We're a university robotics group and we need a four-wheeled rover that drives into mines and tunnels on its own, maps them, and leaves radio relays behind it so we don't lose contact. We'll build three a year for our own field trials. It has to fit passages 900 mm wide and 1.2 m high, be no longer than 1.5 m and turn round where the passage is 1.7 m wide. Keep it under 250 kg, with 170 mm of clearance under the belly. It should do 1.8 m/s on the flat, climb 25 degrees and stay put there if the power dies. With one wheel up on a 200 mm rock, the other three should still be pulling. Expect mud, dust and dripping water.

A mission lasts an hour at about 1.5 kW average, on 48 V, because our chargers are 48 V. We want to charge it in place, but also get the battery out in the field with hand tools. It carries at least eight relays built round our 5 V, 2 W radio modules. Each must run five hours on the ground, and none may drop because of a power cut. Sensor head and relays together weigh about 12 kg. The lidar is ours already: 103 mm across, 72 mm high, with a central 1/4-20 thread and two 4 mm pin holes 88.9 mm apart in its foot. It needs a near-clear view all round and protection from the roof. People will grab the top, so allow a 250 N sideways push there. We must be able to stop the rover by hand and by radio.

It's a premium machine: working on the day matters more than price, but don't design things we could buy. Our workshop does sheet metal and general machining. There's no money for moulds or dies at three a year, and two technicians do all the assembly.

# The design

## What the ground asks of each wheel

At the 250 kg limit, a 25° slope pulls back with 250 × 9.81 × sin 25° = 1,036 N. I add 5% of the weight for rolling drag. On a tyre of 295 mm radius that makes 85 N m at each of four driven wheels.

The 1.7 m turning width rules out car steering. It can't turn on the spot, and a 590 mm tyre turned 30° swings 148 mm inward, where the body wants to be. So the two sides run at different speeds. In a spin turn the tyres scrub sideways. With this track (694 mm) and wheelbase (710 mm), 0.715 of the grip acts along the wheel. At friction 1 that is 613 N × 0.715 × 0.295 m = 129 N m. I therefore want about 90 N m continuous and 180 N m peak.

## Keeping four wheels down

A rigid frame lifts a wheel as soon as one climbs a rock. Sprung arms would need about 200 mm of travel at each corner, and the drives would have to follow. Instead the rover is two bodies, one on each axle, joined by a passive roll pivot along its length. At 20° each way, one wheel can stand 694 × sin 20° = 237 mm above its partner while the other axle stays level.

The pivot has a hollow C45 spindle in two 60 × 95 mm taper roller bearings. The finished rover weighs 227 kg, so an axle carries 1,113 N on average. With friction 1, and no credit for the front body's own weight, the pivot sees 1,113 N × (0.355 + 0.410) m = 850 N m. At the 60 mm seat with its 44 mm bore that is 56 MPa. If one wheel takes a whole axle's weight, the roll moment is about 390 N m. A steel-bolted block then meets a polyurethane buffer 180 mm below the axis with 2.2 kN.

## Two watertight tubs

A tube frame with separate boxes would need a seal for every box. I weld each body as a tub in 5052 aluminium instead. The sides and bulkheads are 12 mm plate, so that their edges take M5 lid screws. Floor and end wall are one folded 6 mm sheet. Tabs set the plates up for welding. Welding pulls them about, so the axle and pivot seats are faced and bored afterwards. Lids lie on foam gaskets, with steel spacers that stop the squeeze at two thirds of the foam's thickness.

## Fitting the drives beside the battery

The motor with brake and encoder is 190 mm long. Half the inside of the tub is 232 mm, so an in-line drive would leave 42 mm for a 45:1 reducer. The motors therefore lie fore and aft and drive right-angle hollow-shaft gearboxes. That also leaves the middle free for a battery 200 mm wide.

A bought 750 W servo motor gives 2.4 N m. Through 45:1 that is 108 N m, or about 90 after losses. The gearbox is rated at 200 N m. At 3,000 rpm the wheel turns at 67 rpm, or 2.06 m/s. The spring brake holds 4 × 45 = 180 N m at the wheel without power.

The wheel doesn't hang on the gearbox. Its 42CrMo4 shaft runs in two taper rollers in a turned housing. A hard load is the average axle's whole weight on one wheel that slides sideways: 1,113 N × (295 + 64) mm = 400 N m, which is 95 MPa at 35 mm diameter. The hub sits on a 1:10 taper. 200 N m on its M20 nut gives about 50 kN and, at friction 0.12, some 580 N m of grip. Wheels, tyres and tubes are motorcycle parts.

## Dropping relays one at a time

A magazine with one pusher is cheaper, but one jam strands every relay behind it. I hang the relays in a row across the tail, each on its own latch. At 51 mm pitch nine fit the 488 mm tub; a tenth would need 510 mm.

A spring holds each stainless blade shut through a lug on the relay's head, so a power cut drops nothing. To open it, the solenoid must beat 1.3 N of spring and about 2.5 N of friction under a 0.43 kg relay. It gives 8 N. The relay falls 239 mm. Once it stands on the floor, its lug is 86 mm below the guides, so the rover can drive away. Pushed up from below, a relay runs the bevelled blade back and latches itself.

The radio draws 0.4 A from a 3 Ah pack: 7.5 h.

## A head that sees and survives

The lidar stands on a sensor box on the folded 6 mm deck, held by its own thread and two pins. Two steel tube hoops and a bridge guard it. A single mast behind it would shade less, but wouldn't shield its front. The 250 N push, shared by four legs of 12 × 2 mm tube at 268 mm height, gives 16.8 N m and 123 MPa in S355. The legs cost about 15° of the lidar's 360°.

Fans would keep the sensor box cooler, but their openings would let dust and spray in to its computer. So the box is closed: seams, fittings and camera rims are bedded in silicone, a split plug seals the cables, and a membrane vent evens out the pressure. The computer's 30 W leaves through base and deck. The deck's free top, 0.126 m² at about 8 W/m²K, gets 30 K warmer than the air, and the computer's foot some 5 K more. In air of 30 °C that is 65 °C; the computer is bought for 75 °C there. Cameras, USB hub and lidar add about 23 W, which the 0.146 m² of anodised walls and top shed at 20 K.

I size the deck for all 12 kg at mid-span, though the relays hang at the tail. Taken at five times its weight, over a 506 mm span and through the cable hole, that is 44 MPa; three times as much at the hole's edge is still under 5052-H32's yield of about 160.

## Power, stopping and cables

The 51.2 V, 50 Ah battery holds 2,560 Wh. It sits low in the rear tub under a hatch that carries the switchgear. The hatch is 428 mm wide and lifts out between side rails 438 mm apart, so the relays stay on.

The red button and a radio receiver open one two-channel loop. It drops the contactors and cuts the brakes' 24 V, so all four brakes shut while computers and radio stay on.

A stop radio with a link of its own would lose the rover long before the relays do. The rover would then have to stand still, or explore on with nobody able to stop it. So the stop signal comes through the relays, from a hand transmitter on the control station's mesh radio. The receiver is safety-rated and checks each numbered message itself; radios and drive computer only pass them on. After 0.5 s without one it opens the loop, and so it does if the drive program hangs. With 0.1 s for relay and brakes, the rover rolls 2.06 × 0.6 = 1.24 m at full speed, then brakes in 0.43 m at friction 0.5 on the flat.

Eight cables cross between the bodies through the pivot's bore, where the roll only twists them.

## How it is made and put together

At three a year almost everything we make is laser-cut, folded, sawn, machined or printed, and nothing needs a mould. The technicians weld and machine the tubs, build the pivot and bearing units on the bench, fit the drives and bolt the tubs together. Harness and front lid follow, then the deck with its finished sensor head, then the rear lid with its latches. Battery, hatch, wheels and relays go in last. Wheels and hatch each come off alone for service; the deck does once the side lamps are unbolted.

## Check against the brief

**Size and mass:** met, at 1,300 × 805 × 1,050 mm and 227 kg. Clearance is 190 mm. The tyres' corners turn within 1.53 m.

**Driving:** speed is met at 2.06 m/s. The slope isn't shown yet: torque suffices, 85 N m at the mass limit and 78 at the finished 227 kg, against 90 continuous, only if all four wheels pull equally. The uphill ones carry less weight, so grip is to be tested; above 58% of the pull the downhill pair exceeds 90 N m a wheel, so axle loads and motor heating must be worked out before release, and stronger motors chosen if these would overheat. Holding without power is met by the brakes, 76 N m against 180 at each wheel, given the same grip. The rock is met at 237 mm. Spin turns on grippy rock exceed the continuous rating, so long ones will heat the motors and the drive program must limit them.

**Energy:** met. An hour at 1.5 kW uses 59% of the battery. It charges in place, if the 48 V chargers can be set to the 58 V that this pack takes. Hand tools get it out, but slowly: ten hatch screws, the hatch's plugs, two bolted battery cables and four locknuts come first, and the pack weighs 27 kg. Those cables are still live when unbolted, so they need touch-proof plugs above the lid.

**Relays:** nine, met, and a power cut leaves every latch shut. They run from the moment they are loaded, so about 6.5 h remain after an hour's mission that starts at once. On a foot about 43 mm wide they tip over on slopes under 10°; radio range lying down is to be tested, and if it falls short they need a wider, folding foot.

**Head:** payload, lidar fixing and, at the guard's bridge, the 250 N push are met. The view is met near the horizontal but for the 15° behind the legs, plus a little for camera leads beside one of them; steeper beams can also meet the hoops and the lidar's own lead. The guard shields the lidar from the roof, but the two cameras on top of it would hit first. They need taller bars on both sides, clear of the upward camera's view, against hands too: their printed mount isn't shown to take 250 N. Nor is driving and mapping alone shown: sensors and computers are aboard, but the software is still to be supplied and tested.

**Stopping:** by hand and by radio, met by design. The rover explores only as far as the relays carry the stop signal; where the chain breaks, it stops within about 1.7 m on the flat. Someone then has to walk in, set down a spare relay to close the gap and press reset, so the drive program drops each relay, and after the last one turns back, while the link is still good. The signal's delay along the chain and the stopping distance, downhill too, are to be tested before the rover explores alone. Down 25° at friction 0.5, braking from full speed takes about 7 m, so the drive program must slow it there.

**Mud and water:** to be tested. The rear bay has no roof, so every unit there has to be sealed itself; main fuse, isolator, precharge resistor, the solenoid board's enclosure, and the latches' solenoids and sensors aren't specified so yet, and need sealed types or a closed cover. The two cameras on the guard stand in the open too, so their seams, glass and plugs are bedded in silicone. The sensor box is closed, and by the sum above its computer just reaches its limit in air of 40 °C, with no margin on the assumed 8 W/m²K. The light bar's 120 W rises close by, too, so computer and cameras are also to be tested for heat with all lamps on; if they run too hot, the deck needs fins. No unit is specified for explosive gas: please tell us whether your mines can hold any.

**Cost:** not costed. No moulds or dies are needed.

design.py (build123d, millimetres) builds the pieces and their assembly, and ends with product, the parts list, where each made piece names the folder of its shop programs. Part 1 of 4:

FILE: design.py
"""Four-wheeled underground exploration rover: nose toward -y, its left toward +x."""
import math
from functools import cache

from build123d import *

UP, DOWN = (0, 0, 1), (0, 0, -1)
LEFT, RIGHT = (1, 0, 0), (-1, 0, 0)
AFT, FORE = (0, 1, 0), (0, -1, 0)
SIDES = (1, -1)
ON_FLOOR = (Align.CENTER, Align.CENTER, Align.MIN)
HANGING = (Align.CENTER, Align.CENTER, Align.MAX)
CLEAR = {3: 3.4, 4: 4.5, 5: 5.5, 6: 6.6, 8: 9, 10: 11}
WASHER = {5: (5.3, 10, 1), 8: (8.4, 16, 1.6), 10: (10.5, 20, 2), 20: (21, 50, 6)}  # ISO 7089; the M20 is DIN 6340
PITCH = {3: 0.5, 4: 0.7, 5: 0.8, 6: 1, 8: 1.25, 10: 1.5}


def grid(us, vs):
    return [(u, v) for u in us for v in vs]


def pm(size, middle=0):
    return (middle - size, middle + size)


def polar(radius, angle):
    return (radius * math.cos(math.radians(angle)), radius * math.sin(math.radians(angle)))


def circle(diameter, count, start=0):
    return [polar(diameter / 2, start + 360 * k / count) for k in range(count)]


# ---- Axes
TYRE_R, TRACK, AXLE_Y = 295, 694, 355
PIVOT_Z, PIVOT_RANGE = 410, 20
RATIO = 45

# ---- Tubs, about the middle of their axle, +y away from the pivot
TUB_X, TUB_IN, TUB_OUT, TUB_FLOOR, TUB_TOP = 244, -340, 142, -105, 195
SIDE_T, SIDE_LEAD, PAN_T, PAN_R, BULKHEAD_T, LID_T = 12, 1, 6, 24, 12, 5
TUB_INSIDE, SIDE_X = TUB_X - SIDE_T, TUB_X - SIDE_T / 2
GASKET_T, LIMITER = 3, (5.3, 8, 2)  # a steel spacer round each screw stops the foam at two thirds
FLOOR_Z, RIM_Z, LID_Z = TUB_FLOOR + PAN_T, TUB_TOP - LIMITER[2], TUB_TOP + LID_T
PAN_TABS, WALL_TABS, TAB_L, TAB_PLAY = (-250, 60), (-30, 120), 40, 0.2  # they set the plates up for welding
FACING, SIDE_FACING, PIVOT_FACING, BORE_STOCK = 1, 142, 158, 2  # seats are faced and bored after welding
PIVOT_H = PIVOT_Z - TYRE_R
SIDE_BOLTS = grid((-140, -20, 95), (170,))
LID_W, LID_XS, LID_YS, EDGE_DEPTH = 487, pm(76.5), (-320, -212, -104, 4, 112), 12
RIM_BAR = (12, 20)
RIM_BAR_Y = TUB_OUT - PAN_T - RIM_BAR[0] / 2
FLOOR_HOLES = grid(pm(50), (-284, 36))
TRAY_Y, TRAY_T, TRAY_LIP = (-296, 48), 3, 30
BATTERY, BATTERY_Y = (200, 300, 275), -124
BATTERY_STEP, BATTERY_POLES, BATTERY_GRIPS = (36, 50, 70), grid(pm(82), (-130,)), grid((0,), pm(70))
BAR_W, BAR_T, ROD_L = 25, 8, 302
BATTERY_Z = FLOOR_Z + TRAY_T
BAR_Z = BATTERY_Z + BATTERY[2]
PANEL_X, PANEL_Z, PANEL_T = 250, (-45, 195), 3
PANEL_SCREWS = grid(pm(212), (-32, 162)) + grid(pm(72), (-32,))
NOSE_RAIL, NOSE_RAIL_R, NOSE_RAIL_Z, NOSE_RAIL_XS = (480, 12, 25), 3, -58.5, (-222, -55, 55, 222)
NOSE_SLOT, NOSE_SLOT_XS = (56, 8, 4), pm(165)
ENTRY_D, ENTRY_H, FRONT_ENTRY_AT, REAR_ENTRIES_AT = 60, 12, (0, -20), ((170, -293), (-170, -293))
FRONT_WAYS = list(zip(circle(38, 8), (6, 6, 10, 6, 10, 6, 4, 7)))  # place and diameter of each cable
LEFT_WAYS, RIGHT_WAYS = list(zip(circle(36, 5), (7, 12, 12, 12, 7))), list(zip(circle(38, 6), (12, 12, 6, 8, 6, 12)))
VENT_THREAD, FRONT_VENT_AT, REAR_VENT_AT = 12, (0, -240), (40, -20)
HATCH_XS, HATCH_YS, HATCH_RIM, HATCH_T = (110, 199), (-296, -241, 47), 15, 6  # the opening: a tongue and two wings
HATCH_BACK_XS, HATCH_SEAL, HATCH_PAD = (-108, 185), 6, 12  # a screw each side of the enclosure; the gasket's width between them, and its pad beside each
HATCH_Z = LID_Z + LIMITER[2]

# ---- Wheel drive, along z out of the tub's side
SPIGOT_D, SPIGOT_L, SIDE_BORE = 87.92, 40, 88
SPIGOT_NOSE = 87.6  # it leaves the gearbox free to centre itself on the shaft before the bolts are tightened
HOUSING_D, HOUSING_L, HOUSING_FLANGE, HOUSING_T = 90, 61, 134, 10
HOUSING_BOLTS = circle(112, 6, 30)
O_GROOVE, O_RING, O_RING_Z = (84, 3.4), (83.5, 2.5), -18  # it seals in the gearbox's pilot, inside the bolts
WHEEL_BEARING = (35, 72, 18.25, 15)  # ISO 355 30207: bore, outside, width, cup
CUP_OUT, CUP_IN, CUP_SHOULDER = 32, -20, 64
CONE_OUT, CONE_IN = CUP_OUT + WHEEL_BEARING[2], CUP_IN - WHEEL_BEARING[2]
PRESS, SLIDE, DOWEL_PRESS = 0.012, 0.02, 0.02  # bearings on k6 and in M7; the cone that a nut sets, on g6; dowels
WHEEL_SEAL, WHEEL_SEAL_Z = (45, 75, 8), 52
SHAFT_D, SHAFT_PLAY, SHAFT_IN, SHAFT_OUT = 30, 0.03, -126, 135
SHAFT_THREAD_Z, SHAFT_NUT, END_THREAD, FINE = -49, (35, 52, 8), 20, 1.5
TAPER_D, TAPER_Z, TAPER = 35, 62, 1 / 10  # DIN 1448 shaft end; 200 N m on the nut draws the hub on
KEY_W, KEY_H, KEY_PLAY = 8, 7, 0.3  # DIN 6885 A 8 x 7
HUB_KEY, DRIVE_KEY = (81, 32, 12.5), (-90, 56, 11)  # middle, length, and the keyway's floor from the axis
HUB_Z, HUB_FACE, HUB_END, HUB_T = 64, 84, 102, 12
HUB_D, HUB_PILOT, SLINGER_D = 124, 60, 80
WHEEL_BOLTS = circle(100, 5)
WHEEL_Z, WHEEL_DISC = TRACK / 2 - TUB_X, 12
RIM_SEAT, RIM_LIP, RIM_HALF, VALVE_ANGLE, VALVE_R = 203, 222, 27.5, 36, 135  # 16 x 2.15 motorcycle rim
KNOB_ROWS, KNOB_H, CROWN_R, TYRE_WALL = 40, 11, 75, 6
WHEEL_TURNS = (0, 180, 0, 0)  # front right, front left, rear left, rear right
GEAR_Z, GEAR_W, GEAR_D, GEAR_NOSE = -90, 80, 130, 110
MOTOR_W, MOTOR_L, BRAKE_L, ENCODER_L, MOTOR_FLANGE = 80, 125, 40, 25, 8
MOTOR_BOLTS, MOTOR_PILOT, MOTOR_SHAFT = circle(90, 4, 45), 70, 19
MOTOR_X = TUB_X + GEAR_Z
MOTOR_LEADS = ((MOTOR_W / 2 + 12, 92), (46, MOTOR_L + BRAKE_L / 2), (40, MOTOR_L + BRAKE_L + 12))  # y and z of the outlets of winding, brake and encoder

# ---- Pivot, along z toward the nose
PIVOT_FACE = AXLE_Y + TUB_IN + FACING
PIVOT_FLANGE, PIVOT_T, PIVOT_SEAT, PIVOT_PLAY = 154, 13, 112, 0.1
PIVOT_BOLTS = circle(136, 8, 22.5)
PIVOT_BEARING = (60, 95, 23, 17.5)  # ISO 355 32012
PIVOT_CUPS, PIVOT_SHOULDER = (39, 94), 86
PIVOT_SEAL, PIVOT_SEAL_ZS, PIVOT_NUT = (70, 100, 10), (14, 133), (60, 80, 11)
NOSE_SEAL = (55, *PIVOT_SEAL[1:])
PIVOT_CABLES = list(zip(circle(27, 6) + grid((0,), pm(4.2)), (12, 7, 6, 12, 8, 7, 5, 6)))  # place and diameter
PIVOT_BORE, SPINDLE_THREAD_END, SPINDLE_END, PIVOT_END, SPINDLE_PILOT = 44, 131, 146, 144, 6
STOP_BLOCK, STOP_R, STOP_PITCH, BUFFER = (25, 50, 25), 180, 30, (25, 15)

# ---- Deck, about its top face under the lidar
DECK_Y, DECK_Z = -381, 705
DECK_FRONT, DECK_BACK, DECK_T, DECK_R, DECK_FLANGE = -119, 196, 6, 9, 60
CHEEK_T, CHEEK_Z = 8, (-255, -16)
CHEEK_X = TUB_X + CHEEK_T
SHIM = (24, 24, 1)  # picked at each bolt to fill the gap between cheek and deck
DECK_INSIDE = CHEEK_X + SHIM[2]
DECK_X = DECK_INSIDE + DECK_T
DECK_BOLTS, LAMP_BOLTS = grid((-99, 176), (-35,)), grid((-29, 57), (-35,))
DECK_PINS, DECK_PIN, DECK_NOTCHES = grid((-80, 150), (-54,)), (6, 14), (6.3, 8)  # the deck rests on them, and the narrow notch places it
LIGHT, LIGHT_AT, LIGHT_WASHER = (484, 60, 70), (-171, -19), (8.4, 28, 2.5)
OUTLET, OUTLET_AT = (28, 24, 16), (-53, -16)
LENS, LED_COLUMNS = (456, 46), 20
ANGLE, ANGLE_T, ANGLE_X, ANGLE_SCREWS = (96, 25), 3, 196, pm(36)
ANGLE_BOLT = (21, 14)
LAMP, LAMP_AT, LAMP_TILT = (160, 55, 56), (302, 14, -21), 22
BRACKET_T, BRACKET_Z, LAMP_CABLE = 3, (-45, -11), (14, -85)
STOP_BOX, STOP_AT, STOP_SCREWS = 70, (-208, -29), ((-20, -20), (20, 20))
START_AT, ANTENNA_AT, ANTENNA_STUD = (205, 66), (160, 100), 17
BOX_CABLES, TOP_CABLES, GROMMET_D, BOX_GROMMET_D, GROMMET_WALL = (0, 62), (116, -84), 14, 32, 1.5
BOX_WAYS = list(zip(circle(16, 4), (6, 4, 6, 4)))  # place and diameter of each cable
DECK_CABLES = (STOP_AT, START_AT, TOP_CABLES)

# ---- Guard
GUARD_X, GUARD_Y, GUARD_HALF, GUARD_H, GUARD_R = 138, 14, 124, 260, 40
GUARD_D, GUARD_WALL = 12, 2
FOOT, FOOT_SCREWS = (48, 18, 8), (-31, -18)
BRIDGE_T, BRIDGE_R, BRIDGE_W = 4, 45, 30
BRIDGE_Z = FOOT[2] + GUARD_H + GUARD_D / 2
MOUNT_W, MOUNT_FOOT, MOUNT_SCREWS = 60, 6, grid(pm(16), (3, 27))
DISC_D, DISC_L, DISC_TILT, DISC_AT, DISC_SCREWS = 68, 28, 35, (-58, 34), grid(pm(14), (0,))
MOUNT_WALL, UP_CAMERA_AT = 6, (-18, 47)

# ---- Sensor box, standing on the deck
BOX_X, BOX_Y, BOX_H, SKIN = 92, 89, 185, 3
BASE, BASE_T, TOP_T, POST = (196, 188), 10, 6, 15
POST_L = BOX_H - BASE_T - TOP_T
POSTS = grid(pm(BOX_X - SKIN - POST / 2), pm(BOX_Y - SKIN - POST / 2))
FACE_ZS, FLANK_ZS = (45, 148), (72, 118)
BASE_BOLTS, BASE_DOWELS, DOWEL_HOLE = grid(pm(70), pm(44)), ((-70, 12), (70, 20)), 5.1
CAMERA, CAMERA_SCREWS, CAMERA_SLOT, CAMERA_GLASS = (84, 25, 25), pm(22), (76, 19), (71, 14)
CAMERA_Z, FRONT_CAMERA_X, SIDE_CAMERA_Y = BOX_H - TOP_T - CAMERA[2] / 2, -32, -18
THERMAL_AT, THERMAL_D, COLOUR_AT, COLOUR_D = (0, 129), 40, (-44, 131), 20
THERMAL_SCREWS, COLOUR_SCREWS = ((-20, -20), (20, 20)), grid((-22,), pm(12))
SPOT_AT, SPOT, SOCKET_AT, SOCKET, PORT_AT = (46, 146), (26, 40), (58, 104), (26, 30), (-8, 27)
BUTTONS, PLUG_AT, BUTTON_THREAD = ((-59, 30), (57, 28)), (-36, 27), 16
BOX_VENT_AT = (45, 65)
LIDAR_D, LIDAR_BANDS, LIDAR_PLATE_T = 103, (18, 53, 72), 5
LIDAR_PINS, LIDAR_THREAD = grid(pm(44.45), (0,)), 6.35  # the lidar's foot: two 4 mm pins and a 1/4-20 thread
LIDAR_Z = BOX_H + LIDAR_PLATE_T
LIDAR_GLAND, M16_HOLE, CLINCH = (-45, 163), 16.3, {5: (6.4, 8.7)}  # a clinch nut's hole and body
FACE_STUDS, FLANK_STUDS = grid(pm(69), (16,)), grid((34, 66), (171,))  # screws for cable ties

# ---- Rear bay, in the rear tub's sizes
WALL_T, WALL_Y, WALL_Z, PANE_Y, PANE_Z = 4, (-235, 105), (155, 330), (-480, -237), (225, 330)
RAIL_L, RAIL_Y, RAIL_W, RAIL_T = 610, -200, 25, 4  # rail and pane are cut back at the front, to clear the tyre at full roll
RAIL_BOLTS, RAIL_POSTS, RAIL_DROP = (50, 160, 265), pm(225), 14
RAIL_SPARES = (-150, -8, 8, 150)
RAIL_POST, CASE_SPACER, PANE_HOLE = (30, 12), (25, 6), 6.5  # length and stud
HANDLE, HANDLE_AT = (12, 120, 55), (190, -45)  # bar, centres and height
POWER_PANEL, POWER_Y = (396, 120, 12), -183
POWER_SCREWS = grid(pm(108), pm(52))
CASE, CASE_AT, CASE_LID, CASE_WALL = (250, 266, 62), (40, 20), 18, 3
CASE_FEET, CASE_SCREWS = grid(pm(100), (-108, 25)), grid(pm(116), pm(124))
CASE_SOCKETS, CASE_BOSS, CASE_TAB = grid((5, 45), (32,)), 9, (22, 4, 16)
LOOM_AT, LOOM_THREAD, LOOM_ENDS, LOOM_D = (93, 39), 36, (-11, 45), 13
DRIVER, DRIVER_AT, DRIVER_HOLES, BOARD_R = (170, 90, 1.6), (0, 76), grid((-80, 0, 80), pm(40)), 2
LATCH_PLUGS, SUPPLY_PLUG, SERVER_PLUG = grid([17.5 * k for k in range(-4, 5)], (28,)), (-76, -26), (-62, -26)

# ---- Units with two ears: length, width, height, and where they stand
EAR_L, EAR_T = 16, 3
SMALL_SOCKET, LARGE_SOCKET = 13, 20  # for up to 16 A, and up to 60 A
CONTROLLER, CONTROLLER_AT = (140, 80, 35), (-202, 105)
CONTROLLER_POWER, CONTROLLER_SIGNALS = grid((-48, 0, 48), (0,)), grid(pm(24), pm(26))
CHOPPER, SPLITTER, CHOPPER_AT = (180, 80, 40), (180, 50, 22), (10, 118)
EQUIPMENT_W, EQUIPMENT_T = 208, 6
CONVERTER, CONVERTERS_AT, CONVERTER_WAYS = (160, 76, 40), ((0, -236), (0, -152)), grid((-60, 30, 60), (0,))
COMPUTER, COMPUTER_AT, COMPUTER_WAYS = (160, 130, 60), (0, -41), grid((-36, -18, 0, 18, 36), pm(30))
NET_SWITCH, NET_SWITCH_AT = (100, 70, 28), (125, -25)
FUSE_BLOCK, FUSE_BLOCKS_AT = (110, 64, 30), ((-125, -45), (-125, 50))
FUSE_WAYS, FUSE_INLET = grid((-40, -20, 0, 20, 40), (18,)), (38, -14)
RECEIVER, RECEIVER_AT = (90, 60, 32), (-40, -130)
RADIO, RADIO_AT, SERVER, SERVER_AT = (110, 70, 26), (120, -130), (90, 60, 26), (0, -70)
CHARGER, CHARGER_AT = (64, 36, 50), (-172, -45)
BRANCH, BRANCH_AT, BRANCH_WAYS = (110, 30, 30), (-115, -48), grid((-22, 0, 22), (0,))
BRAKE_SUPPLY, BRAKE_SUPPLY_AT, RELEASE, RELEASE_AT = (90, 44, 25), (-55, -272), (76, 44, 35), (64, -272)
MAIN_FUSE, ISOLATOR, CONTACTOR, RESISTOR, BUS, RELAY = (84, 34, 50), (84, 50, 50), (84, 54, 50), (50, 18, 16), (84, 92, 50), (80, 56, 62)
POWER_XS, BUS_WAYS, BUS_STUDS = (-177, -130, -73, -14, 27, 87, 166), grid((0,), (-33, -11, 11, 33)), ((-29, 33), (-29, -33), (29, 33))
HUB, HUBS_AT = (112, 28, 20), ((0, 102), (0, 133))
START_BOX, PACK_COMPUTER, PACK_COMPUTER_AT, IMU, IMU_AT = (50, 44, 22), (105, 100, 65), (0, -12), (36, 24, 12), (48, 62)

# ---- Dropper, about the top of the tub over the row of nodes
DROP_Y, NODES, NODE_PITCH = 526, 9, 51
NODE_XS = [(k - (NODES - 1) / 2) * NODE_PITCH for k in range(NODES)]
GUIDE, GUIDE_ZS, WINDOW, WINDOW_R = (492, 58, 40), (-24, -105), 48, 5.5  # the lower guide aims a node into the upper one
GUIDE_HOLE = 7  # it leaves the acetal room to grow
COVER_T, COVER_Z, COVER_FRONT, COVER_NOTCH = 2, (-125, 35), -102, (-205, -68)
LUG_SLOT, SENSOR_AT, SENSOR_L = (24, 5), (11, 11), 22
SOLENOID, SOLENOID_Y, SOLENOID_SCREWS = (30, 40, 26), -46, (-30, -10)
LATCH_Z, STROKE, PLUNGER_D, LATCH_PIN_Y = LID_T + SOLENOID[2] / 2, 6, 12, -32
POLE_Z, POLE_CONE = 3 - SOLENOID[1], (6, 6)  # the floor of the bore; the cone's small end and length
LATCH_T, LATCH_TAIL, LATCH_TOP, LATCH_HOLE = 3, 8, 4, 3.2
LATCH_TIP = LUG_SLOT[1] / 2 + 0.5  # shut, it spans the lug's slot; open, it stands 0.5 clear of it
LATCH_GUIDE, LATCH_GUIDE_Y, LATCH_PLAY = (476, 14, 21), -13, (1.2, 0.6)
LATCH_GUIDE_XS = [k * NODE_PITCH for k in (-4.5, -1.5, 1.5, 4.5)]
SPRING = dict(wire=0.4, outer=4.4, active_coils=22, free_length=28, fitted_length=20)  # in the plunger: 1.3 N shut, 2.2 N open

# ---- Relay node, hanging from the middle of its head
NODE_W, NODE_L, NODE_WALL, NODE_R, NODE_TOP = 45, 250, 3, 4, -1
HEAD_T, HEAD_LEAD, PLUG_L, HEAD_SCREW_Z, LUG, LUG_WINDOW = 4, 3, 14, -12, (18, 4, 29), (10, 19)
NODE_GASKET, NODE_GAP = 2, 1.4  # free and squeezed
TARGET, TARGETS_AT = (12, 1), [(s * SENSOR_AT[0], s * SENSOR_AT[1]) for s in SIDES]  # one for each way round
NODE_SWITCH, NODE_JACK, NODE_WELL = (12, 19), (8, 15), (14.5, 4)  # diameter and depth
NODE_SWITCH_AT, NODE_JACK_AT = [(-x, y) for x, y in TARGETS_AT]
CAP_W, CAP_L, CAP_SKIRT = 49, 32, (47.5, 58)
CAP_FLOOR = 3
PLUG_W, SLED_W, SLED_T = NODE_W - 2 * NODE_WALL - 0.6, 35, 2.5
SLED_Y = -PLUG_W / 2 + SLED_T
CELL, CELL_Z = (34, 26, 70), -66
NODE_BOARD, NODE_BOARD_Z, NODE_BOSS = (34, 90, 1.6), -176, 6
NODE_BOARD_HOLES, NODE_PLUG_Y = grid(pm(11.5), pm(26)), 39


# ---- Features that many pieces share
def on_x(x, points, way=1):
    """Places on a face across x, their z pointing out of it."""
    return [Location(Plane((x, y, z), x_dir=AFT, z_dir=(way, 0, 0))) for y, z in points]


def on_y(y, points, way=1):
    return [Location(Plane((x, y, z), x_dir=LEFT, z_dir=(0, way, 0))) for x, z in points]


def on_z(z, points, way=1):
    return [Location(Plane((x, y, z), x_dir=LEFT, z_dir=(0, 0, way))) for x, y in points]


def moved(points, by):
    return [(u + by[0], v + by[1]) for u, v in points]


def within(frames, places):
    return [frame * place for frame in frames for place in places]


def holes(places, d, depth):
    with Locations(*places):
        Cylinder(d / 2, depth, align=HANGING, mode=Mode.SUBTRACT)


def tap_drill(size, depth):
    """The drill under a blind thread: its diameter, and how deep it goes, three pitches further."""
    return size - PITCH[size], depth + 3 * PITCH[size]


def blind_threads(places, size, depth):
    holes(places, size, depth)
    holes(places, *tap_drill(size, depth))


def countersunk(places, size, depth):
    holes(places, CLEAR[size], depth)
    with Locations(*places):
        Cone(size / 2, 1.14 * size, 0.64 * size, align=HANGING, mode=Mode.SUBTRACT)


def bosses(places, d, height):
    with Locations(*places):
        Cylinder(d / 2, height, align=ON_FLOOR)


def block(xs, ys, zs, mode=Mode.ADD):
    with Locations((xs[0], ys[0], zs[0])):
        Box(xs[1] - xs[0], ys[1] - ys[0], zs[1] - zs[0], align=Align.MIN, mode=mode)


def slab(plane, width, height, radius, thick, at=(0, 0), mode=Mode.ADD):
    """A rectangle with round corners, raised from a plane."""
    with BuildSketch(plane) as outline:
        with Locations(at):
            RectangleRounded(width, height, radius)
    extrude(outline.sketch, thick, mode=mode)


def shape(plane, corners):
    """A sketch through corners (u, v), or (u, v, radius) where one is rounded."""
    with BuildSketch(plane) as outline:
        Polygon(*[corner[:2] for corner in corners], align=None)
        for u, v, radius in (corner for corner in corners if len(corner) == 3):
            fillet(outline.vertices().sort_by_distance((u, v, 0))[0], radius)
    return outline.sketch


def plate(plane, corners, thick, mode=Mode.ADD):
    extrude(shape(plane, corners), thick, dir=plane.z_dir, mode=mode)


def turned(profile, mode=Mode.ADD):
    """Revolves corners (diameter, z) about z."""
    revolve(shape(Plane.XZ, [(d / 2, *rest) for d, *rest in profile]), Axis.Z, mode=mode)


def ring(inside, outside, z0, z1, mode=Mode.ADD):
    turned([(inside, z0), (outside, z0), (outside, z1), (inside, z1)], mode)


def across_y(y):
    """The plane at y with x to the right and z up; it raises toward -y."""
    return Plane.XZ.offset(-y)


# ---- Standard parts
def key_socket(flats, top, depth):
    with BuildSketch(Plane.XY.offset(top)) as hexagon:
        RegularPolygon(flats / 2, 6, major_radius=False)
    extrude(hexagon.sketch, -depth, mode=Mode.SUBTRACT)


@cache
def make_cap_screw(size, length):
    head, key = {3: (5.5, 2.5), 4: (7, 3), 5: (8.5, 4), 6: (10, 5), 6.35: (9.5, 4.8), 8: (13, 6), 10: (16, 8)}[size]
    with BuildPart() as screw:
        turned([(0, -length), (size, -length), (size, 0), (head, 0), (head, 0.9 * size), (head - 0.2 * size, size), (0, size)])
        key_socket(key, size, size / 2)
    return screw.part


@cache
def make_button_screw(size, length):
    head, key = {3: (5.7, 2), 4: (7.6, 2.5), 5: (9.5, 3), 6: (10.5, 4), 8: (14, 5)}[size]
    high = 0.55 * size
    with BuildPart() as screw:
        turned([(0, -length), (size, -length), (size, 0), (head, 0), (head, 0.15 * high), (0.8 * head, 0.6 * high), (0.5 * head, high), (0, high)])
        key_socket(key, high, 0.6 * high)
    return screw.part


@cache
def make_flat_screw(size, length):
    with BuildPart() as screw:
        turned([(0, -length), (size, -length), (size, -0.62 * size), (2.24 * size, 0), (0, 0)])
        key_socket(0.6 * size, 0, 0.4 * size)
    return screw.part


@cache
def make_tapping_screw(length):
    with BuildPart() as screw:
        turned([(0, -length), (2.9, -length), (2.9, 0), (5.6, 0), (5.6, 2.2, 1.5), (0, 2.2)])
    return screw.part


@cache
def make_nut(size, flats, height):
    with BuildPart() as nut:
        with BuildSketch():
            RegularPolygon(flats / 2, 6, major_radius=False)
            Circle(size / 2, mode=Mode.SUBTRACT)
        extrude(amount=height)
    return nut.part


@cache
def make_ring(inside, outside, height):
    with BuildPart() as washer:
        ring(inside, outside, 0, height)
    return washer.part


@cache
def make_pin(d, length):
    with BuildPart() as pin:
        Cylinder(d / 2, length, align=ON_FLOOR)
        chamfer(pin.edges().filter_by(GeomType.CIRCLE), 0.3)
    return pin.part


def make_insert():
    with BuildPart() as insert:
        ring(3, 4, -4, 0)
    return insert.part


@cache
def make_clinch_nut(size):
    hole, body = CLINCH[size]
    with BuildPart() as nut:
        turned([(size, -0.9), (hole, -0.9), (hole, 0), (body, 0), (body, 2), (size, 2)])
    return nut.part


def make_tie_rod():
    with BuildPart() as rod:
        Cylinder(3, ROD_L, align=HANGING)
    return rod.part


@cache
def make_spacer(length, stud):
    """Hexagon spacer, M5 male below and female above."""
    with BuildPart() as spacer:
        with BuildSketch():
            RegularPolygon(5, 6, major_radius=False)
        extrude(amount=length)
        Cylinder(2.5, stud, align=HANGING)
        holes(on_z(length, [(0, 0)]), 5, 12)
    return spacer.part


def make_gland():
    with BuildPart() as gland:
        turned([(8, -8), (16, -8), (16, 0), (21, 0), (21, 3.5), (15, 3.5), (15, 5.5), (21, 5.5), (21, 19), (15, 25), (8, 25)])
    return gland.part


@cache
def make_grommet(hole, length):
    bore = hole - 2 * GROMMET_WALL
    with BuildPart() as grommet:
        turned([(bore, -GROMMET_WALL, 1), (hole + 6, -GROMMET_WALL, 1), (hole + 6, 0), (hole, 0), (hole, length - 0.5), (hole - 1, length), (bore, length)])
    return grommet.part


def make_cable_entry(ways):
    """Split rubber plug in a lid, its lip on top; it seals round each cable."""
    with BuildPart() as entry:
        turned([(0, 3 - ENTRY_H), (ENTRY_D - 2, 3 - ENTRY_H), (ENTRY_D + 1, -LID_T), (ENTRY_D + 1, 0), (ENTRY_D + 6, 0), (ENTRY_D + 6, 3, 2), (0, 3)])
        for at, d in ways:
            holes(on_z(3, [at]), d + 0.1, ENTRY_H)
    return entry.part


def make_box_grommet():
    """Split rubber plug through deck and box base; it seals round each cable."""
    hole, length = BOX_GROMMET_D, DECK_T + BASE_T
    with BuildPart() as grommet:
        turned([(0, -GROMMET_WALL), (hole + 6, -GROMMET_WALL, 1), (hole + 6, 0), (hole, 0), (hole, length - 0.5), (hole - 1, length), (0, length)])
        for at, d in BOX_WAYS:
            holes(on_z(length, [at]), d + 0.1, length + GROMMET_WALL)
    return grommet.part


def make_vent():
    with BuildPart() as vent:
        turned([(6, -10), (VENT_THREAD, -10), (VENT_THREAD, 0), (17, 0), (17, 7, 2), (0, 7), (0, 4), (6, 4)])
    return vent.part


def make_shim():
    """Its slot is open toward +y."""
    with BuildPart() as shim:
        slab(Plane.XY, *SHIM[:2], 2, SHIM[2])
        slab(Plane.XY, 7, SHIM[1] + 7, 3, SHIM[2], at=(0, SHIM[1] / 2), mode=Mode.SUBTRACT)
    return shim.part


@cache
def make_key(length, floor):
    with BuildPart() as key:
        with BuildSketch(Plane.YZ.offset(floor)):
            SlotOverall(length, KEY_W, rotation=90)
        extrude(amount=KEY_H)
    return key.part


def raceway(bore, outside):
    return bore + 0.65 * (outside - bore), bore + 0.84 * (outside - bore)


@cache
def make_cup(bore, outside, width, cup):
    """Outer ring of a taper roller bearing, its back on z = 0."""
    small, large = raceway(bore, outside)
    with BuildPart() as outer:
        turned([(small, 0), (outside - 2, 0), (outside, 1), (outside, cup), (large, cup)])
    return outer.part


@cache
def make_cone(bore, outside, width, cup):
    """Inner ring with its rollers, its back at the full width."""
    small, large = raceway(bore, outside)
    nose, rib = small + (large - small) / cup - 0.06, bore + 0.4 * (outside - bore)
    with BuildPart() as inner:
        turned([(bore, 1), (nose, 1), (large - 0.06, cup), (rib, cup + 1), (rib, width), (bore + 2, width), (bore, width - 1)])
    return inner.part


@cache
def make_lip_seal(bore, outside, width):
    with BuildPart() as seal:
        turned([(outside, 0), (outside, width), (bore, width), (bore, width - 1), (bore + 3, width - 2.5), (bore, 2), (bore, 1), (bore + 5, 1),
                (bore + 6, width - 2), (outside - 4, width - 2), (outside - 4, 0)])
    return seal.part


@cache
def make_shaft_nut(thread, outside, height):
    with BuildPart() as nut:
        turned([(thread, 0), (outside - 7, 0), (outside, 2), (outside, height), (thread, height)])
        with PolarLocations(outside / 2, 4):
            Box(5, 6, 2 * height, mode=Mode.SUBTRACT)
    return nut.part


def make_o_ring():
    with BuildPart() as o_ring:
        Torus(sum(O_RING) / 2, O_RING[1] / 2)
    return o_ring.part


# ---- Bought units with two ears
def ears(unit, at=(0, 0)):
    return grid(pm((unit[0] + EAR_L) / 2, at[0]), (at[1],))


def eared_case(unit, radius=3):
    length, width, height = unit
    slab(Plane.XY, length, width, radius, height)
    slab(Plane.XY, length + 2 * EAR_L, min(width - 2 * radius - 2, 30), 3, EAR_T)
    holes(on_z(EAR_T, ears(unit)), CLEAR[5], EAR_T)


def cooling_ribs(unit, count, depth=6):
    length, width, height = unit
    with Locations((0, 0, height)), GridLocations(1, (width - 12) / count, 1, count):
        Box(length, (width - 12) / count / 2, depth, align=HANGING, mode=Mode.SUBTRACT)


def sockets(unit, xs, way=1):
    """Keyed round sockets on a long side."""
    places = on_y(way * unit[1] / 2, grid(xs, (unit[2] / 2 - 2,)), way)
    bosses(places, 13, 5)
    holes([place * Pos(0, 0, 5) for place in places], 9, 4)


def top_sockets(unit, points, d=SMALL_SOCKET):
    bosses(on_z(unit[2] - 12, points), d, 17)
    holes(on_z(unit[2] + 5, points), d - 4, 4)


def staggered(unit, count):
    """Places for sockets in two rows, with room for fingers between the plugs."""
    pitch = (unit[0] - 26) / (count - 1)
    return [((k - (count - 1) / 2) * pitch, SIDES[k % 2] * (unit[1] / 2 - 10)) for k in range(count)]


def stud_pair(unit):
    return grid(pm(unit[0] / 2 - 13), (0,))


def studs(unit, points):
    bosses(on_z(unit[2], points), 14, 3)
    bosses(on_z(unit[2], points), 8, 12)


def make_controller():
    with BuildPart() as unit:
        eared_case(CONTROLLER)
        cooling_ribs(CONTROLLER, 7)
        top_sockets(CONTROLLER, CONTROLLER_POWER, LARGE_SOCKET)
        top_sockets(CONTROLLER, CONTROLLER_SIGNALS)
    return unit.part


def make_chopper():
    with BuildPart() as unit:
        eared_case(CHOPPER)
        cooling_ribs(CHOPPER, 7, 10)
        top_sockets(CHOPPER, [(0, 0)])
    return unit.part


def make_converter():
    with BuildPart() as unit:
        eared_case(CONVERTER)
        cooling_ribs(CONVERTER, 7, 10)
        top_sockets(CONVERTER, CONVERTER_WAYS, LARGE_SOCKET)
    return unit.part


def make_computer(size):
    with BuildPart() as unit:
        eared_case(size, 5)
        cooling_ribs(size, 9, 12)
        top_sockets(size, COMPUTER_WAYS)
    return unit.part


def make_small_unit(size, count):
    """A plain case with sockets on top: network switch, receiver, radio, relay, splitter, hub."""
    with BuildPart() as unit:
        eared_case(size)
        fillet(unit.faces().sort_by(Axis.Z)[-1].edges(), 2)
        top_sockets(size, staggered(size, count))
    return unit.part


SERVER_WAYS, RELEASE_WAYS, CHARGER_WAY = pm(25), grid((27,), pm(12)), (-19, 0)


def make_serial_server():
    with BuildPart() as unit:
        eared_case(SERVER)
        sockets(SERVER, SERVER_WAYS)
    return unit.part


def make_release_switch():
    """A key switch between its two sockets and the capped inlet for a towing supply."""
    with BuildPart() as unit:
        eared_case(RELEASE)
        top_sockets(RELEASE, RELEASE_WAYS)
        bosses(on_z(RELEASE[2], grid((-25, 0), (0,))), 20, 8)
        slab(Plane.XY.offset(RELEASE[2] + 8), 3, 18, 1, 16)
    return unit.part


def make_fuse_block():
    """Its fuses lie under a cover beside the inlet."""
    with BuildPart() as unit:
        eared_case(FUSE_BLOCK)
        slab(Plane.XY.offset(FUSE_BLOCK[2]), 68, 26, 3, 8, at=(-15, FUSE_INLET[1]))
        top_sockets(FUSE_BLOCK, FUSE_WAYS)
        top_sockets(FUSE_BLOCK, [FUSE_INLET], LARGE_SOCKET)
    return unit.part


def make_switchgear(size, radius, ways=(), d=LARGE_SOCKET, poles=None):
    """Fuse holder, contactor or bus block: studs on top, and a two-pole socket for the coil or for each fused way."""
    # Each stud wears a rubber boot over its lug
    with BuildPart() as unit:
        eared_case(size, radius)
        studs(size, poles or stud_pair(size))
        if ways:
            top_sockets(size, ways, d)
    return unit.part


def make_isolator():
    with BuildPart() as unit:
        add(make_switchgear(ISOLATOR, 6))
        bosses(on_z(ISOLATOR[2], [(0, 0)]), 36, 10)
        slab(Plane.XY.offset(ISOLATOR[2] + 10), 10, 36, 4, 16)
    return unit.part


def make_resistor():
    with BuildPart() as unit:
        eared_case(RESISTOR, 1)
        cooling_ribs(RESISTOR, 2, 3)
    return unit.part


def make_imu():
    with BuildPart() as unit:
        eared_case(IMU, 2)
    return unit.part


def make_charging_socket():
    """The charger's plug goes in from above, under a screw cap."""
    with BuildPart() as unit:
        eared_case(CHARGER, 2)
        top_sockets(CHARGER, [CHARGER_WAY], LARGE_SOCKET)
        bosses(on_z(CHARGER[2], [(14, 0)]), 30, 18)
        fillet(unit.faces().sort_by(Axis.Z)[-1].edges(), 3)
    return unit.part


def make_battery():
    """Its poles stand in steps at the front corners; two grips lie sunk in its top."""
    width, length, height = BATTERY
    with BuildPart() as pack:
        slab(Plane.XY, width, length, 8, height)
        chamfer(pack.faces().sort_by(Axis.Z)[0].edges(), 3)
        with Locations(*on_z(height, grid(pm((width - BATTERY_STEP[0]) / 2), ((BATTERY_STEP[1] - length) / 2,)))):
            Box(*BATTERY_STEP, align=HANGING, mode=Mode.SUBTRACT)
        studs((width, length, height - BATTERY_STEP[2]), BATTERY_POLES)
        for at in BATTERY_GRIPS:
            slab(Plane.XY.offset(height), 70, 105, 8, -42, at, Mode.SUBTRACT)
            block(pm(7), pm(55, at[1]), (height - 12, height))
    return pack.part


# ---- Tubs
SIDE_TOP_HOLES = on_z(RIM_Z, grid((0,), LID_YS))
SIDE_END_HOLES = on_y(TUB_OUT, grid((0,), [TUB_TOP + z for z in GUIDE_ZS]))
SIDE_TAPS = {8: on_x(SIDE_T / 2, SIDE_BOLTS), 5: on_x(SIDE_T / 2, ears(CONTROLLER, CONTROLLER_AT) + ears(CHOPPER, CHOPPER_AT))}


def make_tub_side():
    notch = (TAB_L + TAB_PLAY) / 2
    with BuildPart() as side:
        plate(Plane.YZ.offset(-SIDE_T / 2), [(TUB_IN, TUB_FLOOR), (TUB_OUT, TUB_FLOOR, PAN_R + PAN_T), (TUB_OUT, RIM_Z), (TUB_IN, RIM_Z)], SIDE_T)
        for y in PAN_TABS:
            block(pm(SIDE_T / 2), pm(notch, y), (TUB_FLOOR, FLOOR_Z), Mode.SUBTRACT)
        for z in WALL_TABS:
            block(pm(SIDE_T / 2), (TUB_IN, TUB_IN + BULKHEAD_T), pm(notch, z), Mode.SUBTRACT)
        holes([on_x(s * SIDE_T / 2, [(0, 0)], s)[0] for s in SIDES], SIDE_FACING, FACING)
        holes(on_x(SIDE_T / 2, [(0, 0)]), SIDE_BORE, SIDE_T)
        chamfer([edge for edge in side.edges().filter_by(GeomType.CIRCLE) if math.isclose(2 * edge.radius, SIDE_BORE)], SIDE_LEAD)
        holes(on_x(SIDE_T / 2, HOUSING_BOLTS), CLEAR[8], SIDE_T)
        for size, places in SIDE_TAPS.items():
            holes(places, size, SIDE_T)
        blind_threads(SIDE_TOP_HOLES + SIDE_END_HOLES, 5, EDGE_DEPTH)
    return side.part


RIM_BAR_HOLES = on_z(RIM_BAR[1] / 2, grid(LID_XS, (0,)))


def make_rim_bar():
    """It widens the end wall's edge for the lid's gasket and screws."""
    with BuildPart() as bar:
        Box(2 * TUB_INSIDE, *RIM_BAR)
        blind_threads(RIM_BAR_HOLES, 5, EDGE_DEPTH)
    return bar.part


FLOOR_TAPS = on_z(FLOOR_Z, FLOOR_HOLES)
NOSE_TAPS = on_y(TUB_OUT, PANEL_SCREWS + grid(NOSE_RAIL_XS, (NOSE_RAIL_Z,)))


def make_tail_pan():
    wall = TUB_OUT - PAN_T
    with BuildPart() as pan:
        plate(Plane.YZ.offset(-TUB_INSIDE), [(TUB_IN, TUB_FLOOR), (TUB_OUT, TUB_FLOOR, PAN_R + PAN_T), (TUB_OUT, RIM_Z), (wall, RIM_Z),
                                            (wall, FLOOR_Z, PAN_R), (TUB_IN, FLOOR_Z)], 2 * TUB_INSIDE)
        holes(FLOOR_TAPS, 6, PAN_T)
        for y in PAN_TABS:
            block(pm(TUB_X), pm(TAB_L / 2, y), (TUB_FLOOR, FLOOR_Z))
    return pan.part


def make_nose_pan():
    with BuildPart() as pan:
        add(make_tail_pan())
        holes(NOSE_TAPS, 5, PAN_T)
    return pan.part


# The dog hangs straight under the pivot; each buffer's block lies where the dog meets it.
DOG = Pos(0, -STOP_R)
STOPS = [Rot(0, 0, s * PIVOT_RANGE) * Pos(s * (STOP_BLOCK[0] + BUFFER[1]), -STOP_R) for s in SIDES]
STOP_HOLES = grid((0,), pm(STOP_PITCH / 2))
BULKHEAD_TOP_HOLES = on_y(RIM_Z - PIVOT_H, grid(LID_XS, (BULKHEAD_T / 2,)))


def stop_bolts(blocks):
    return [tuple((place * Pos(*hole)).position)[:2] for place in blocks for hole in STOP_HOLES]


def bulkhead(blocks):
    """About the pivot's axis, its outer face on z = 0."""
    with BuildPart() as wall:
        block(pm(TUB_INSIDE), (FLOOR_Z - PIVOT_H, RIM_Z - PIVOT_H), (0, BULKHEAD_T))
        for z in WALL_TABS:
            block(pm(TUB_X), pm(TAB_L / 2, z - PIVOT_H), (0, BULKHEAD_T))
        holes(on_z(0, [(0, 0)], -1), PIVOT_FACING, FACING)
        blind_threads(BULKHEAD_TOP_HOLES, 5, EDGE_DEPTH)
        holes(on_z(BULKHEAD_T, [(0, 0)]), PIVOT_SEAT, BULKHEAD_T)
        holes(on_z(BULKHEAD_T, PIVOT_BOLTS + stop_bolts(blocks)), CLEAR[8], BULKHEAD_T)
    return wall.part


def make_front_bulkhead():
    return bulkhead(STOPS)


def make_rear_bulkhead():
    return bulkhead([DOG])


LID_SCREWS = grid(pm(SIDE_X), LID_YS) + grid(LID_XS, (TUB_IN + BULKHEAD_T / 2, RIM_BAR_Y))
FRONT_UNITS = [(NET_SWITCH, NET_SWITCH_AT), (RECEIVER, RECEIVER_AT), (RADIO, RADIO_AT), *[(FUSE_BLOCK, at) for at in FUSE_BLOCKS_AT]]
FRONT_LID_TAPS = [point for unit, at in FRONT_UNITS for point in ears(unit, at)]
HANDLE_ENDS = grid((0,), pm(HANDLE[1] / 2))


def make_tub_gasket():
    inside = (TUB_IN + BULKHEAD_T, RIM_BAR_Y - RIM_BAR[0] / 2)
    with BuildPart() as gasket:
        slab(Plane.XY, 2 * TUB_X, TUB_OUT - TUB_IN, 2, GASKET_T, at=(0, (TUB_OUT + TUB_IN) / 2))
        slab(Plane.XY, 2 * TUB_INSIDE - 2, inside[1] - inside[0] - 2, 5, GASKET_T, (0, sum(inside) / 2), Mode.SUBTRACT)
        holes(on_z(GASKET_T, LID_SCREWS), LIMITER[1], GASKET_T)
    return gasket.part


def lid(end, entries):
    slab(Plane.XY, LID_W, end - TUB_IN, 2, LID_T, at=(0, (end + TUB_IN) / 2))
    holes(on_z(LID_T, entries), ENTRY_D, LID_T)
    holes(on_z(LID_T, LID_SCREWS), CLEAR[5], LID_T)


def make_front_lid():
    with BuildPart() as cover:
        lid(TUB_OUT, [FRONT_ENTRY_AT])
        holes(on_z(LID_T, FRONT_LID_TAPS), 5, LID_T)
        holes(on_z(LID_T, [FRONT_VENT_AT]), VENT_THREAD, LID_T)
    return cover.part


def make_handle():
    d, centres, height = HANDLE
    with BuildPart() as handle:
        with BuildLine(Plane.YZ):
            FilletPolyline((-centres / 2, 0), (-centres / 2, height), (centres / 2, height), (centres / 2, 0), radius=18)
        with BuildSketch():
            with Locations(HANDLE_ENDS[0]):
                Circle(d / 2)
        sweep()
        holes(on_z(0, HANDLE_ENDS, -1), 5, 12)
    return handle.part


def make_nose_panel():
    with BuildPart() as panel:
        slab(across_y(PANEL_T), 2 * PANEL_X, PANEL_Z[1] - PANEL_Z[0], 4, PANEL_T, at=(0, sum(PANEL_Z) / 2))
        holes(on_y(PANEL_T, PANEL_SCREWS), CLEAR[5], PANEL_T)
    return panel.part


NOSE_RAIL_HOLES = on_y(NOSE_RAIL[1] / 2, grid(NOSE_RAIL_XS, (0,)))


def make_nose_rail():
    with BuildPart() as rail:
        slab(Plane.YZ.offset(-NOSE_RAIL[0] / 2), *NOSE_RAIL[1:], NOSE_RAIL_R, NOSE_RAIL[0])
        holes(NOSE_RAIL_HOLES, CLEAR[5], NOSE_RAIL[1])
        with BuildSketch(across_y(NOSE_RAIL[1] / 2)):
            with Locations(*grid(NOSE_SLOT_XS, (0,))):
                SlotOverall(*NOSE_SLOT[:2])
        extrude(amount=NOSE_SLOT[2], mode=Mode.SUBTRACT)
    return rail.part


def make_battery_tray():
    inner = BATTERY[0] / 2 + 0.5
    outer = inner + TRAY_T
    with BuildPart() as tray:
        plate(across_y(TRAY_Y[1]), [(-outer, TRAY_LIP), (-outer, 0, 2 * TRAY_T), (outer, 0, 2 * TRAY_T), (outer, TRAY_LIP), (inner, TRAY_LIP),
                                    (inner, TRAY_T, TRAY_T), (-inner, TRAY_T, TRAY_T), (-inner, TRAY_LIP)], TRAY_Y[1] - TRAY_Y[0])
        holes(on_z(TRAY_T, FLOOR_HOLES), CLEAR[6], TRAY_T)
    return tray.part


BAR_HOLES = on_z(BAR_T / 2, [(0, y) for x, y in FLOOR_HOLES[:2]])
BAR_Y = (FLOOR_HOLES[0][1] - 9, FLOOR_HOLES[1][1] + 9)


def make_battery_bar():
    with BuildPart() as bar:
        block(pm(BAR_W / 2), BAR_Y, pm(BAR_T / 2))
        holes(BAR_HOLES, CLEAR[6], BAR_T)
    return bar.part


EQUIPMENT_TAPS = [point for at in CONVERTERS_AT for point in ears(CONVERTER, at)] + ears(COMPUTER, COMPUTER_AT)


def make_equipment_plate():
    with BuildPart() as base:
        slab(Plane.XY, EQUIPMENT_W, TRAY_Y[1] - TRAY_Y[0], 8, EQUIPMENT_T, at=(0, sum(TRAY_Y) / 2))
        holes(on_z(EQUIPMENT_T, FLOOR_HOLES), CLEAR[6], EQUIPMENT_T)
        holes(on_z(EQUIPMENT_T, EQUIPMENT_TAPS), 5, EQUIPMENT_T)
    return base.part


# ---- Wheel drive
def relief(thread, pitch):
    """Diameter and width of the groove that a thread runs out in."""
    return thread - 1.6 * pitch, 2 * pitch


def taper(z):
    """The hub seat's diameter at z."""
    return TAPER_D - TAPER * (z - TAPER_Z)


def waist(first, second, z0, z1):
    """A shaft is relieved between two seats, so that each cone bears on its own seat only."""
    d, ramp = round(first) - 1, math.copysign(2, z1 - z0)
    return [(first, z0), (d, z0 + ramp), (d, z1 - ramp), (second, z1)]


JOURNAL, SLIDING_SEAT, PLAIN = WHEEL_BEARING[0] + PRESS, WHEEL_BEARING[0] - SLIDE, SHAFT_D - SHAFT_PLAY
END_THREAD_Z, JOURNAL_Z = HUB_END - 2, CONE_IN + 2
# Each half of the shaft rises from its end to the collar that the seal runs on.
SHAFT_INNER = [(PLAIN - 2, SHAFT_IN), (PLAIN, SHAFT_IN + 1), (PLAIN, SHAFT_THREAD_Z - 1, 0.8), (SHAFT_NUT[0] - 2, SHAFT_THREAD_Z - 1), (SHAFT_NUT[0], SHAFT_THREAD_Z),
               (SHAFT_NUT[0], JOURNAL_Z - 2 * FINE), (SLIDING_SEAT, JOURNAL_Z)]
SHAFT_WAIST = waist(SLIDING_SEAT, JOURNAL, CUP_IN, CUP_OUT)
SHAFT_COLLAR = [(JOURNAL, CONE_OUT, 0.8), (WHEEL_SEAL[0] - 1, CONE_OUT), (WHEEL_SEAL[0], CONE_OUT + 0.5)]
SHAFT_OUTER = [(END_THREAD - 2, SHAFT_OUT), (END_THREAD, SHAFT_OUT - 1), (END_THREAD, END_THREAD_Z), (taper(END_THREAD_Z) - 2, END_THREAD_Z), (taper(END_THREAD_Z - 1), END_THREAD_Z - 1),
               (taper(TAPER_Z + 1), TAPER_Z + 1), (taper(TAPER_Z + 1), TAPER_Z, 0.8), (WHEEL_SEAL[0] - 1.5, TAPER_Z), (WHEEL_SEAL[0], TAPER_Z - 1.5)]


def make_wheel_shaft():
    with BuildPart() as shaft:
        turned([(0, SHAFT_IN), *SHAFT_INNER, *SHAFT_WAIST, *SHAFT_COLLAR, *SHAFT_OUTER[::-1], (0, SHAFT_OUT)])
        root, width = relief(SHAFT_NUT[0], FINE)
        ring(root, JOURNAL + 1, JOURNAL_Z - width, JOURNAL_Z, Mode.SUBTRACT)
        root, width = relief(END_THREAD, FINE)
        ring(root, END_THREAD + 1, END_THREAD_Z, END_THREAD_Z + width, Mode.SUBTRACT)
        for middle, length, floor in (HUB_KEY, DRIVE_KEY):
            with BuildSketch(Plane.YZ.offset(floor)):
                with Locations((0, middle)):
                    SlotOverall(length, KEY_W, rotation=90)
            extrude(amount=KEY_H, mode=Mode.SUBTRACT)
    return shaft.part


CUP_SEAT, SEAL_SEAT, GEAR_FACE = WHEEL_BEARING[1] - PRESS, WHEEL_SEAL[1] - PRESS, FACING - SIDE_T
HOUSING_SKIN_IN = [(SPIGOT_NOSE - 2, -SPIGOT_L), (SPIGOT_NOSE, 1 - SPIGOT_L), (SPIGOT_NOSE, GEAR_FACE), (SPIGOT_D, GEAR_FACE + 1), (SPIGOT_D, -FACING),
                   (HOUSING_FLANGE - 1, -FACING), (HOUSING_FLANGE, 0.5 - FACING)]
HOUSING_SKIN_OUT = [(HOUSING_D - 2, HOUSING_L), (HOUSING_D, HOUSING_L - 1), (HOUSING_D, HOUSING_T, 2), (HOUSING_FLANGE - 2, HOUSING_T), (HOUSING_FLANGE, HOUSING_T - 1)]
HOUSING_BORE_IN = [(CUP_SEAT + 2, -SPIGOT_L), (CUP_SEAT, 1 - SPIGOT_L), (CUP_SEAT, CUP_IN), (CUP_SHOULDER, CUP_IN)]
HOUSING_BORE_OUT = [(SEAL_SEAT + 1, HOUSING_L), (SEAL_SEAT, HOUSING_L - 1), (SEAL_SEAT, WHEEL_SEAL_Z), (CUP_SEAT + 0.6, WHEEL_SEAL_Z), (CUP_SEAT, WHEEL_SEAL_Z - 1),
                    (CUP_SEAT, CUP_OUT), (CUP_SHOULDER, CUP_OUT)]


def make_bearing_housing():
    with BuildPart() as housing:
        turned([*HOUSING_SKIN_IN, *HOUSING_SKIN_OUT[::-1], *HOUSING_BORE_OUT, *HOUSING_BORE_IN[::-1]])
        ring(O_GROOVE[0], HOUSING_D, *pm(O_GROOVE[1] / 2, O_RING_Z), Mode.SUBTRACT)
        holes(on_z(HOUSING_T, HOUSING_BOLTS), CLEAR[8], HOUSING_T + FACING)
    return housing.part


HUB_SPIGOT, HUB_BACK = HUB_PILOT - 0.1, HUB_FACE - HUB_T
HUB_SKIN_IN = [(SLINGER_D - 1, HUB_Z), (SLINGER_D, HUB_Z + 0.5), (SLINGER_D, HUB_BACK, 2), (HUB_D - 2, HUB_BACK), (HUB_D, HUB_BACK + 1)]

HUB_SKIN_OUT = [(HUB_SPIGOT - 2, HUB_END), (HUB_SPIGOT, HUB_END - 1), (HUB_SPIGOT, HUB_FACE), (HUB_D - 2, HUB_FACE), (HUB_D, HUB_FACE - 1)]
HUB_MOUTH = [(taper(HUB_Z) + 1, HUB_Z), (taper(HUB_Z + 0.5), HUB_Z + 0.5)]
HUB_KEYWAY, DRIVE_KEYWAY = (key[2] + KEY_H + KEY_PLAY for key in (HUB_KEY, DRIVE_KEY))


def make_hub():
    with BuildPart() as hub:
        turned([*HUB_SKIN_IN, *HUB_SKIN_OUT[::-1], (taper(HUB_END), HUB_END), *HUB_MOUTH[::-1]])
        block((0, HUB_KEYWAY), pm(KEY_W / 2), (HUB_Z, HUB_END), Mode.SUBTRACT)
        holes(on_z(HUB_FACE, WHEEL_BOLTS), 10, HUB_T)
    return hub.part


VALVE = Rot(0, 0, VALVE_ANGLE) * on_x(VALVE_R, [(0, 0)], -1)[0]


def make_wheel():
    """Cast wheel with five spokes, about the middle of its rim."""
    face = HUB_FACE - WHEEL_Z
    half = [(190, 9), (RIM_SEAT, 15), (RIM_SEAT, RIM_HALF), (RIM_LIP, RIM_HALF), (RIM_LIP, 33), (216, 33), (213, 31), (199, 31), (197, 19), (185, 13), (183, 7), (170, 6)]
    with BuildPart() as wheel:
        turned([(2 * r, z) for r, z in half] + [(2 * r, -z) for r, z in half[::-1]])
        sections = []
        for r, width, thick, middle in ((62, 50, 16, face + 8), (176, 27, 11, 0)):
            corners = [(-width / 2, -thick / 2), (width / 2, -thick / 2), (width / 2, thick / 6), (width / 5, thick / 2), (-width / 5, thick / 2), (-width / 2, thick / 6)]
            sections.append(shape(Plane.YZ.offset(r), moved(corners, (0, middle))))
        spoke = loft(sections, mode=Mode.PRIVATE)
        with PolarLocations(0, len(WHEEL_BOLTS)):
            add(spoke)
        turned([(HUB_PILOT + 2, face), (136, face), (136, face + WHEEL_DISC), (79, face + WHEEL_DISC), (78, face + 27, 3), (66, face + 27), (HUB_PILOT, face + 20), (HUB_PILOT, face + 1)])
        holes(on_z(face + WHEEL_DISC, WHEEL_BOLTS), CLEAR[10], WHEEL_DISC)
        holes([VALVE], 8.4, RIM_SEAT - VALVE_R)
    return wheel.part


def tread(radius, angle):
    """A point of the tyre's section, about the centre of its crown."""
    return moved([polar(radius, angle)], (TYRE_R - KNOB_H - CROWN_R, 0))[0]


def carcass(depth, seat):
    """The tyre's section, so far under its skin, from the radius seat outward."""
    bead, crown = RIM_HALF - depth, CROWN_R - depth
    with BuildSketch(Plane.XZ) as section:
        with BuildLine():
            Line(tread(crown, -9), tread(crown, 9))
            for s in SIDES:
                ThreePointArc(tread(crown, s * 9), tread(crown, s * 25), tread(crown, s * 42))
                ThreePointArc(tread(crown, s * 42), (242, s * (46 - depth)), (RIM_LIP + 0.5, s * bead))
                Line((RIM_LIP + 0.5, s * bead), (seat, s * bead))
            Line((seat, bead), (seat, -bead))
        make_face()
    return section.sketch


def make_tyre():
    """90/100-16 knobby tyre: rows of three tread blocks alternate with pairs of shoulder blocks."""
    step, root, tip = 360 / KNOB_ROWS, CROWN_R - 3, (CROWN_R + KNOB_H) / math.cos(math.radians(7))
    with BuildPart() as tyre:
        revolve(carcass(0, RIM_SEAT), Axis.Z)
        revolve(carcass(TYRE_WALL, RIM_SEAT), Axis.Z, mode=Mode.SUBTRACT)
        knobs = []
        for low, high, row in ((-7, 7, 0.25), (13, 25, 0.25), (-25, -13, 0.25), (27, 39, 0.75), (-39, -27, 0.75)):
            section = shape(Plane.XZ, [tread(root, low), tread(tip, low), tread(tip, high), tread(root, high)])
            knobs.append(revolve(section.rotate(Axis.Z, (row - 0.22) * step), Axis.Z, 0.44 * step, mode=Mode.PRIVATE))
        with PolarLocations(0, KNOB_ROWS):
            add(knobs)
    return tyre.part


def make_inner_tube():
    with BuildPart() as tube:
        revolve(carcass(TYRE_WALL, RIM_SEAT), Axis.Z)
        revolve(carcass(TYRE_WALL + 1.5, RIM_SEAT + 1.5), Axis.Z, mode=Mode.SUBTRACT)
        with Locations(VALVE):
            Cylinder(4, RIM_SEAT + 1 - VALVE_R, align=HANGING)
    return tube.part


GEAR_INPUT = on_x(-GEAR_NOSE, [(0, GEAR_Z)], -1)[0]


def make_gearbox_case():
    """Right-angle hollow-shaft gearbox: its flange on the tub's wall, its motor toward -x, a cap over the free end of its shaft."""
    back, front = pm(GEAR_W / 2, GEAR_Z)
    with BuildPart() as case:
        slab(Plane.XY.offset(back), GEAR_D, GEAR_D, 30, GEAR_W)
        block((-GEAR_NOSE, 0), pm(MOTOR_W / 2), (back, front))
        turned([(0, front), (104, front), (104, GEAR_FACE - 20), (140, GEAR_FACE - 20), (140, GEAR_FACE), (0, GEAR_FACE)])
        turned([(0, back), (45.1, back), (45.1, back + 10), (112, back + 10), (112, front - 12), (45.1, front - 12), (45.1, front - 1), (60, front - 1),
                (60, -SPIGOT_L - 1), (88, -SPIGOT_L - 1), (88, GEAR_FACE - 2), (90, GEAR_FACE), (0, GEAR_FACE)], Mode.SUBTRACT)
        turned([(0, back - 3), (56, back - 3), (56, back), (48, back), (48, back - 1), (0, back - 1)])
        holes([GEAR_INPUT], MOTOR_PILOT, 4)
        holes([GEAR_INPUT], 36.1, 62)
        holes([GEAR_INPUT * Pos(0, 0, -19.95)], 48.1, 24.1)
        holes(on_z(GEAR_FACE, HOUSING_BOLTS), 8, 18)
        holes(within([GEAR_INPUT], on_z(0, MOTOR_BOLTS)), 6, 15)
    return case.part


def make_gearbox_output():
    back, front = pm(GEAR_W / 2, GEAR_Z)
    with BuildPart() as sleeve:
        turned([(SHAFT_D, back), (45, back), (45, back + 10.05), (56, back + 10.05), (56, back + 12), (106, back + 12), (106, GEAR_Z - 15), (66, GEAR_Z - 10), (45, GEAR_Z - 10), (45, front - 18), (56, front - 18), (56, front - 12.05), (45, front - 12.05), (45, front - 2), (SHAFT_D, front - 2)])
        block((0, DRIVE_KEYWAY), pm(KEY_W / 2), (back, front), Mode.SUBTRACT)
    return sleeve.part


def make_gearbox_input():
    """In the motor's frame: keyed coupling and pinion."""
    with BuildPart() as pinion:
        turned([(MOTOR_SHAFT, -5), (36, -5), (36, -20), (48, -20), (48, -44), (36, -44), (36, -52), (18, -52), (18, -58), (28, -58), (19, -77), (0, -77), (0, -38), (MOTOR_SHAFT, -38)])
        block((0, 12.3), pm(3), (-38, -5), Mode.SUBTRACT)
    return pinion.part


def make_motor_stator():
    with BuildPart() as motor:
        with BuildSketch():
            Rectangle(MOTOR_W, MOTOR_W)
            with GridLocations(MOTOR_W, MOTOR_W, 2, 2):
                Rectangle(29, 29, mode=Mode.SUBTRACT)
        extrude(amount=MOTOR_L)
        slab(Plane.XY, MOTOR_W, MOTOR_W, 6, MOTOR_FLANGE)
        Cylinder(MOTOR_PILOT / 2 - 0.02, 3, align=HANGING)
        turned([(0, -3), (20.06, -3), (20.06, 16), (45, 16), (45, MOTOR_L - 16), (20.06, MOTOR_L - 16), (20.06, MOTOR_L), (0, MOTOR_L)], Mode.SUBTRACT)
        holes(on_z(MOTOR_FLANGE, MOTOR_BOLTS), CLEAR[6], MOTOR_FLANGE)
        block(pm(11), (MOTOR_W / 2, MOTOR_W / 2 + 12), (80, 105))
    return motor.part
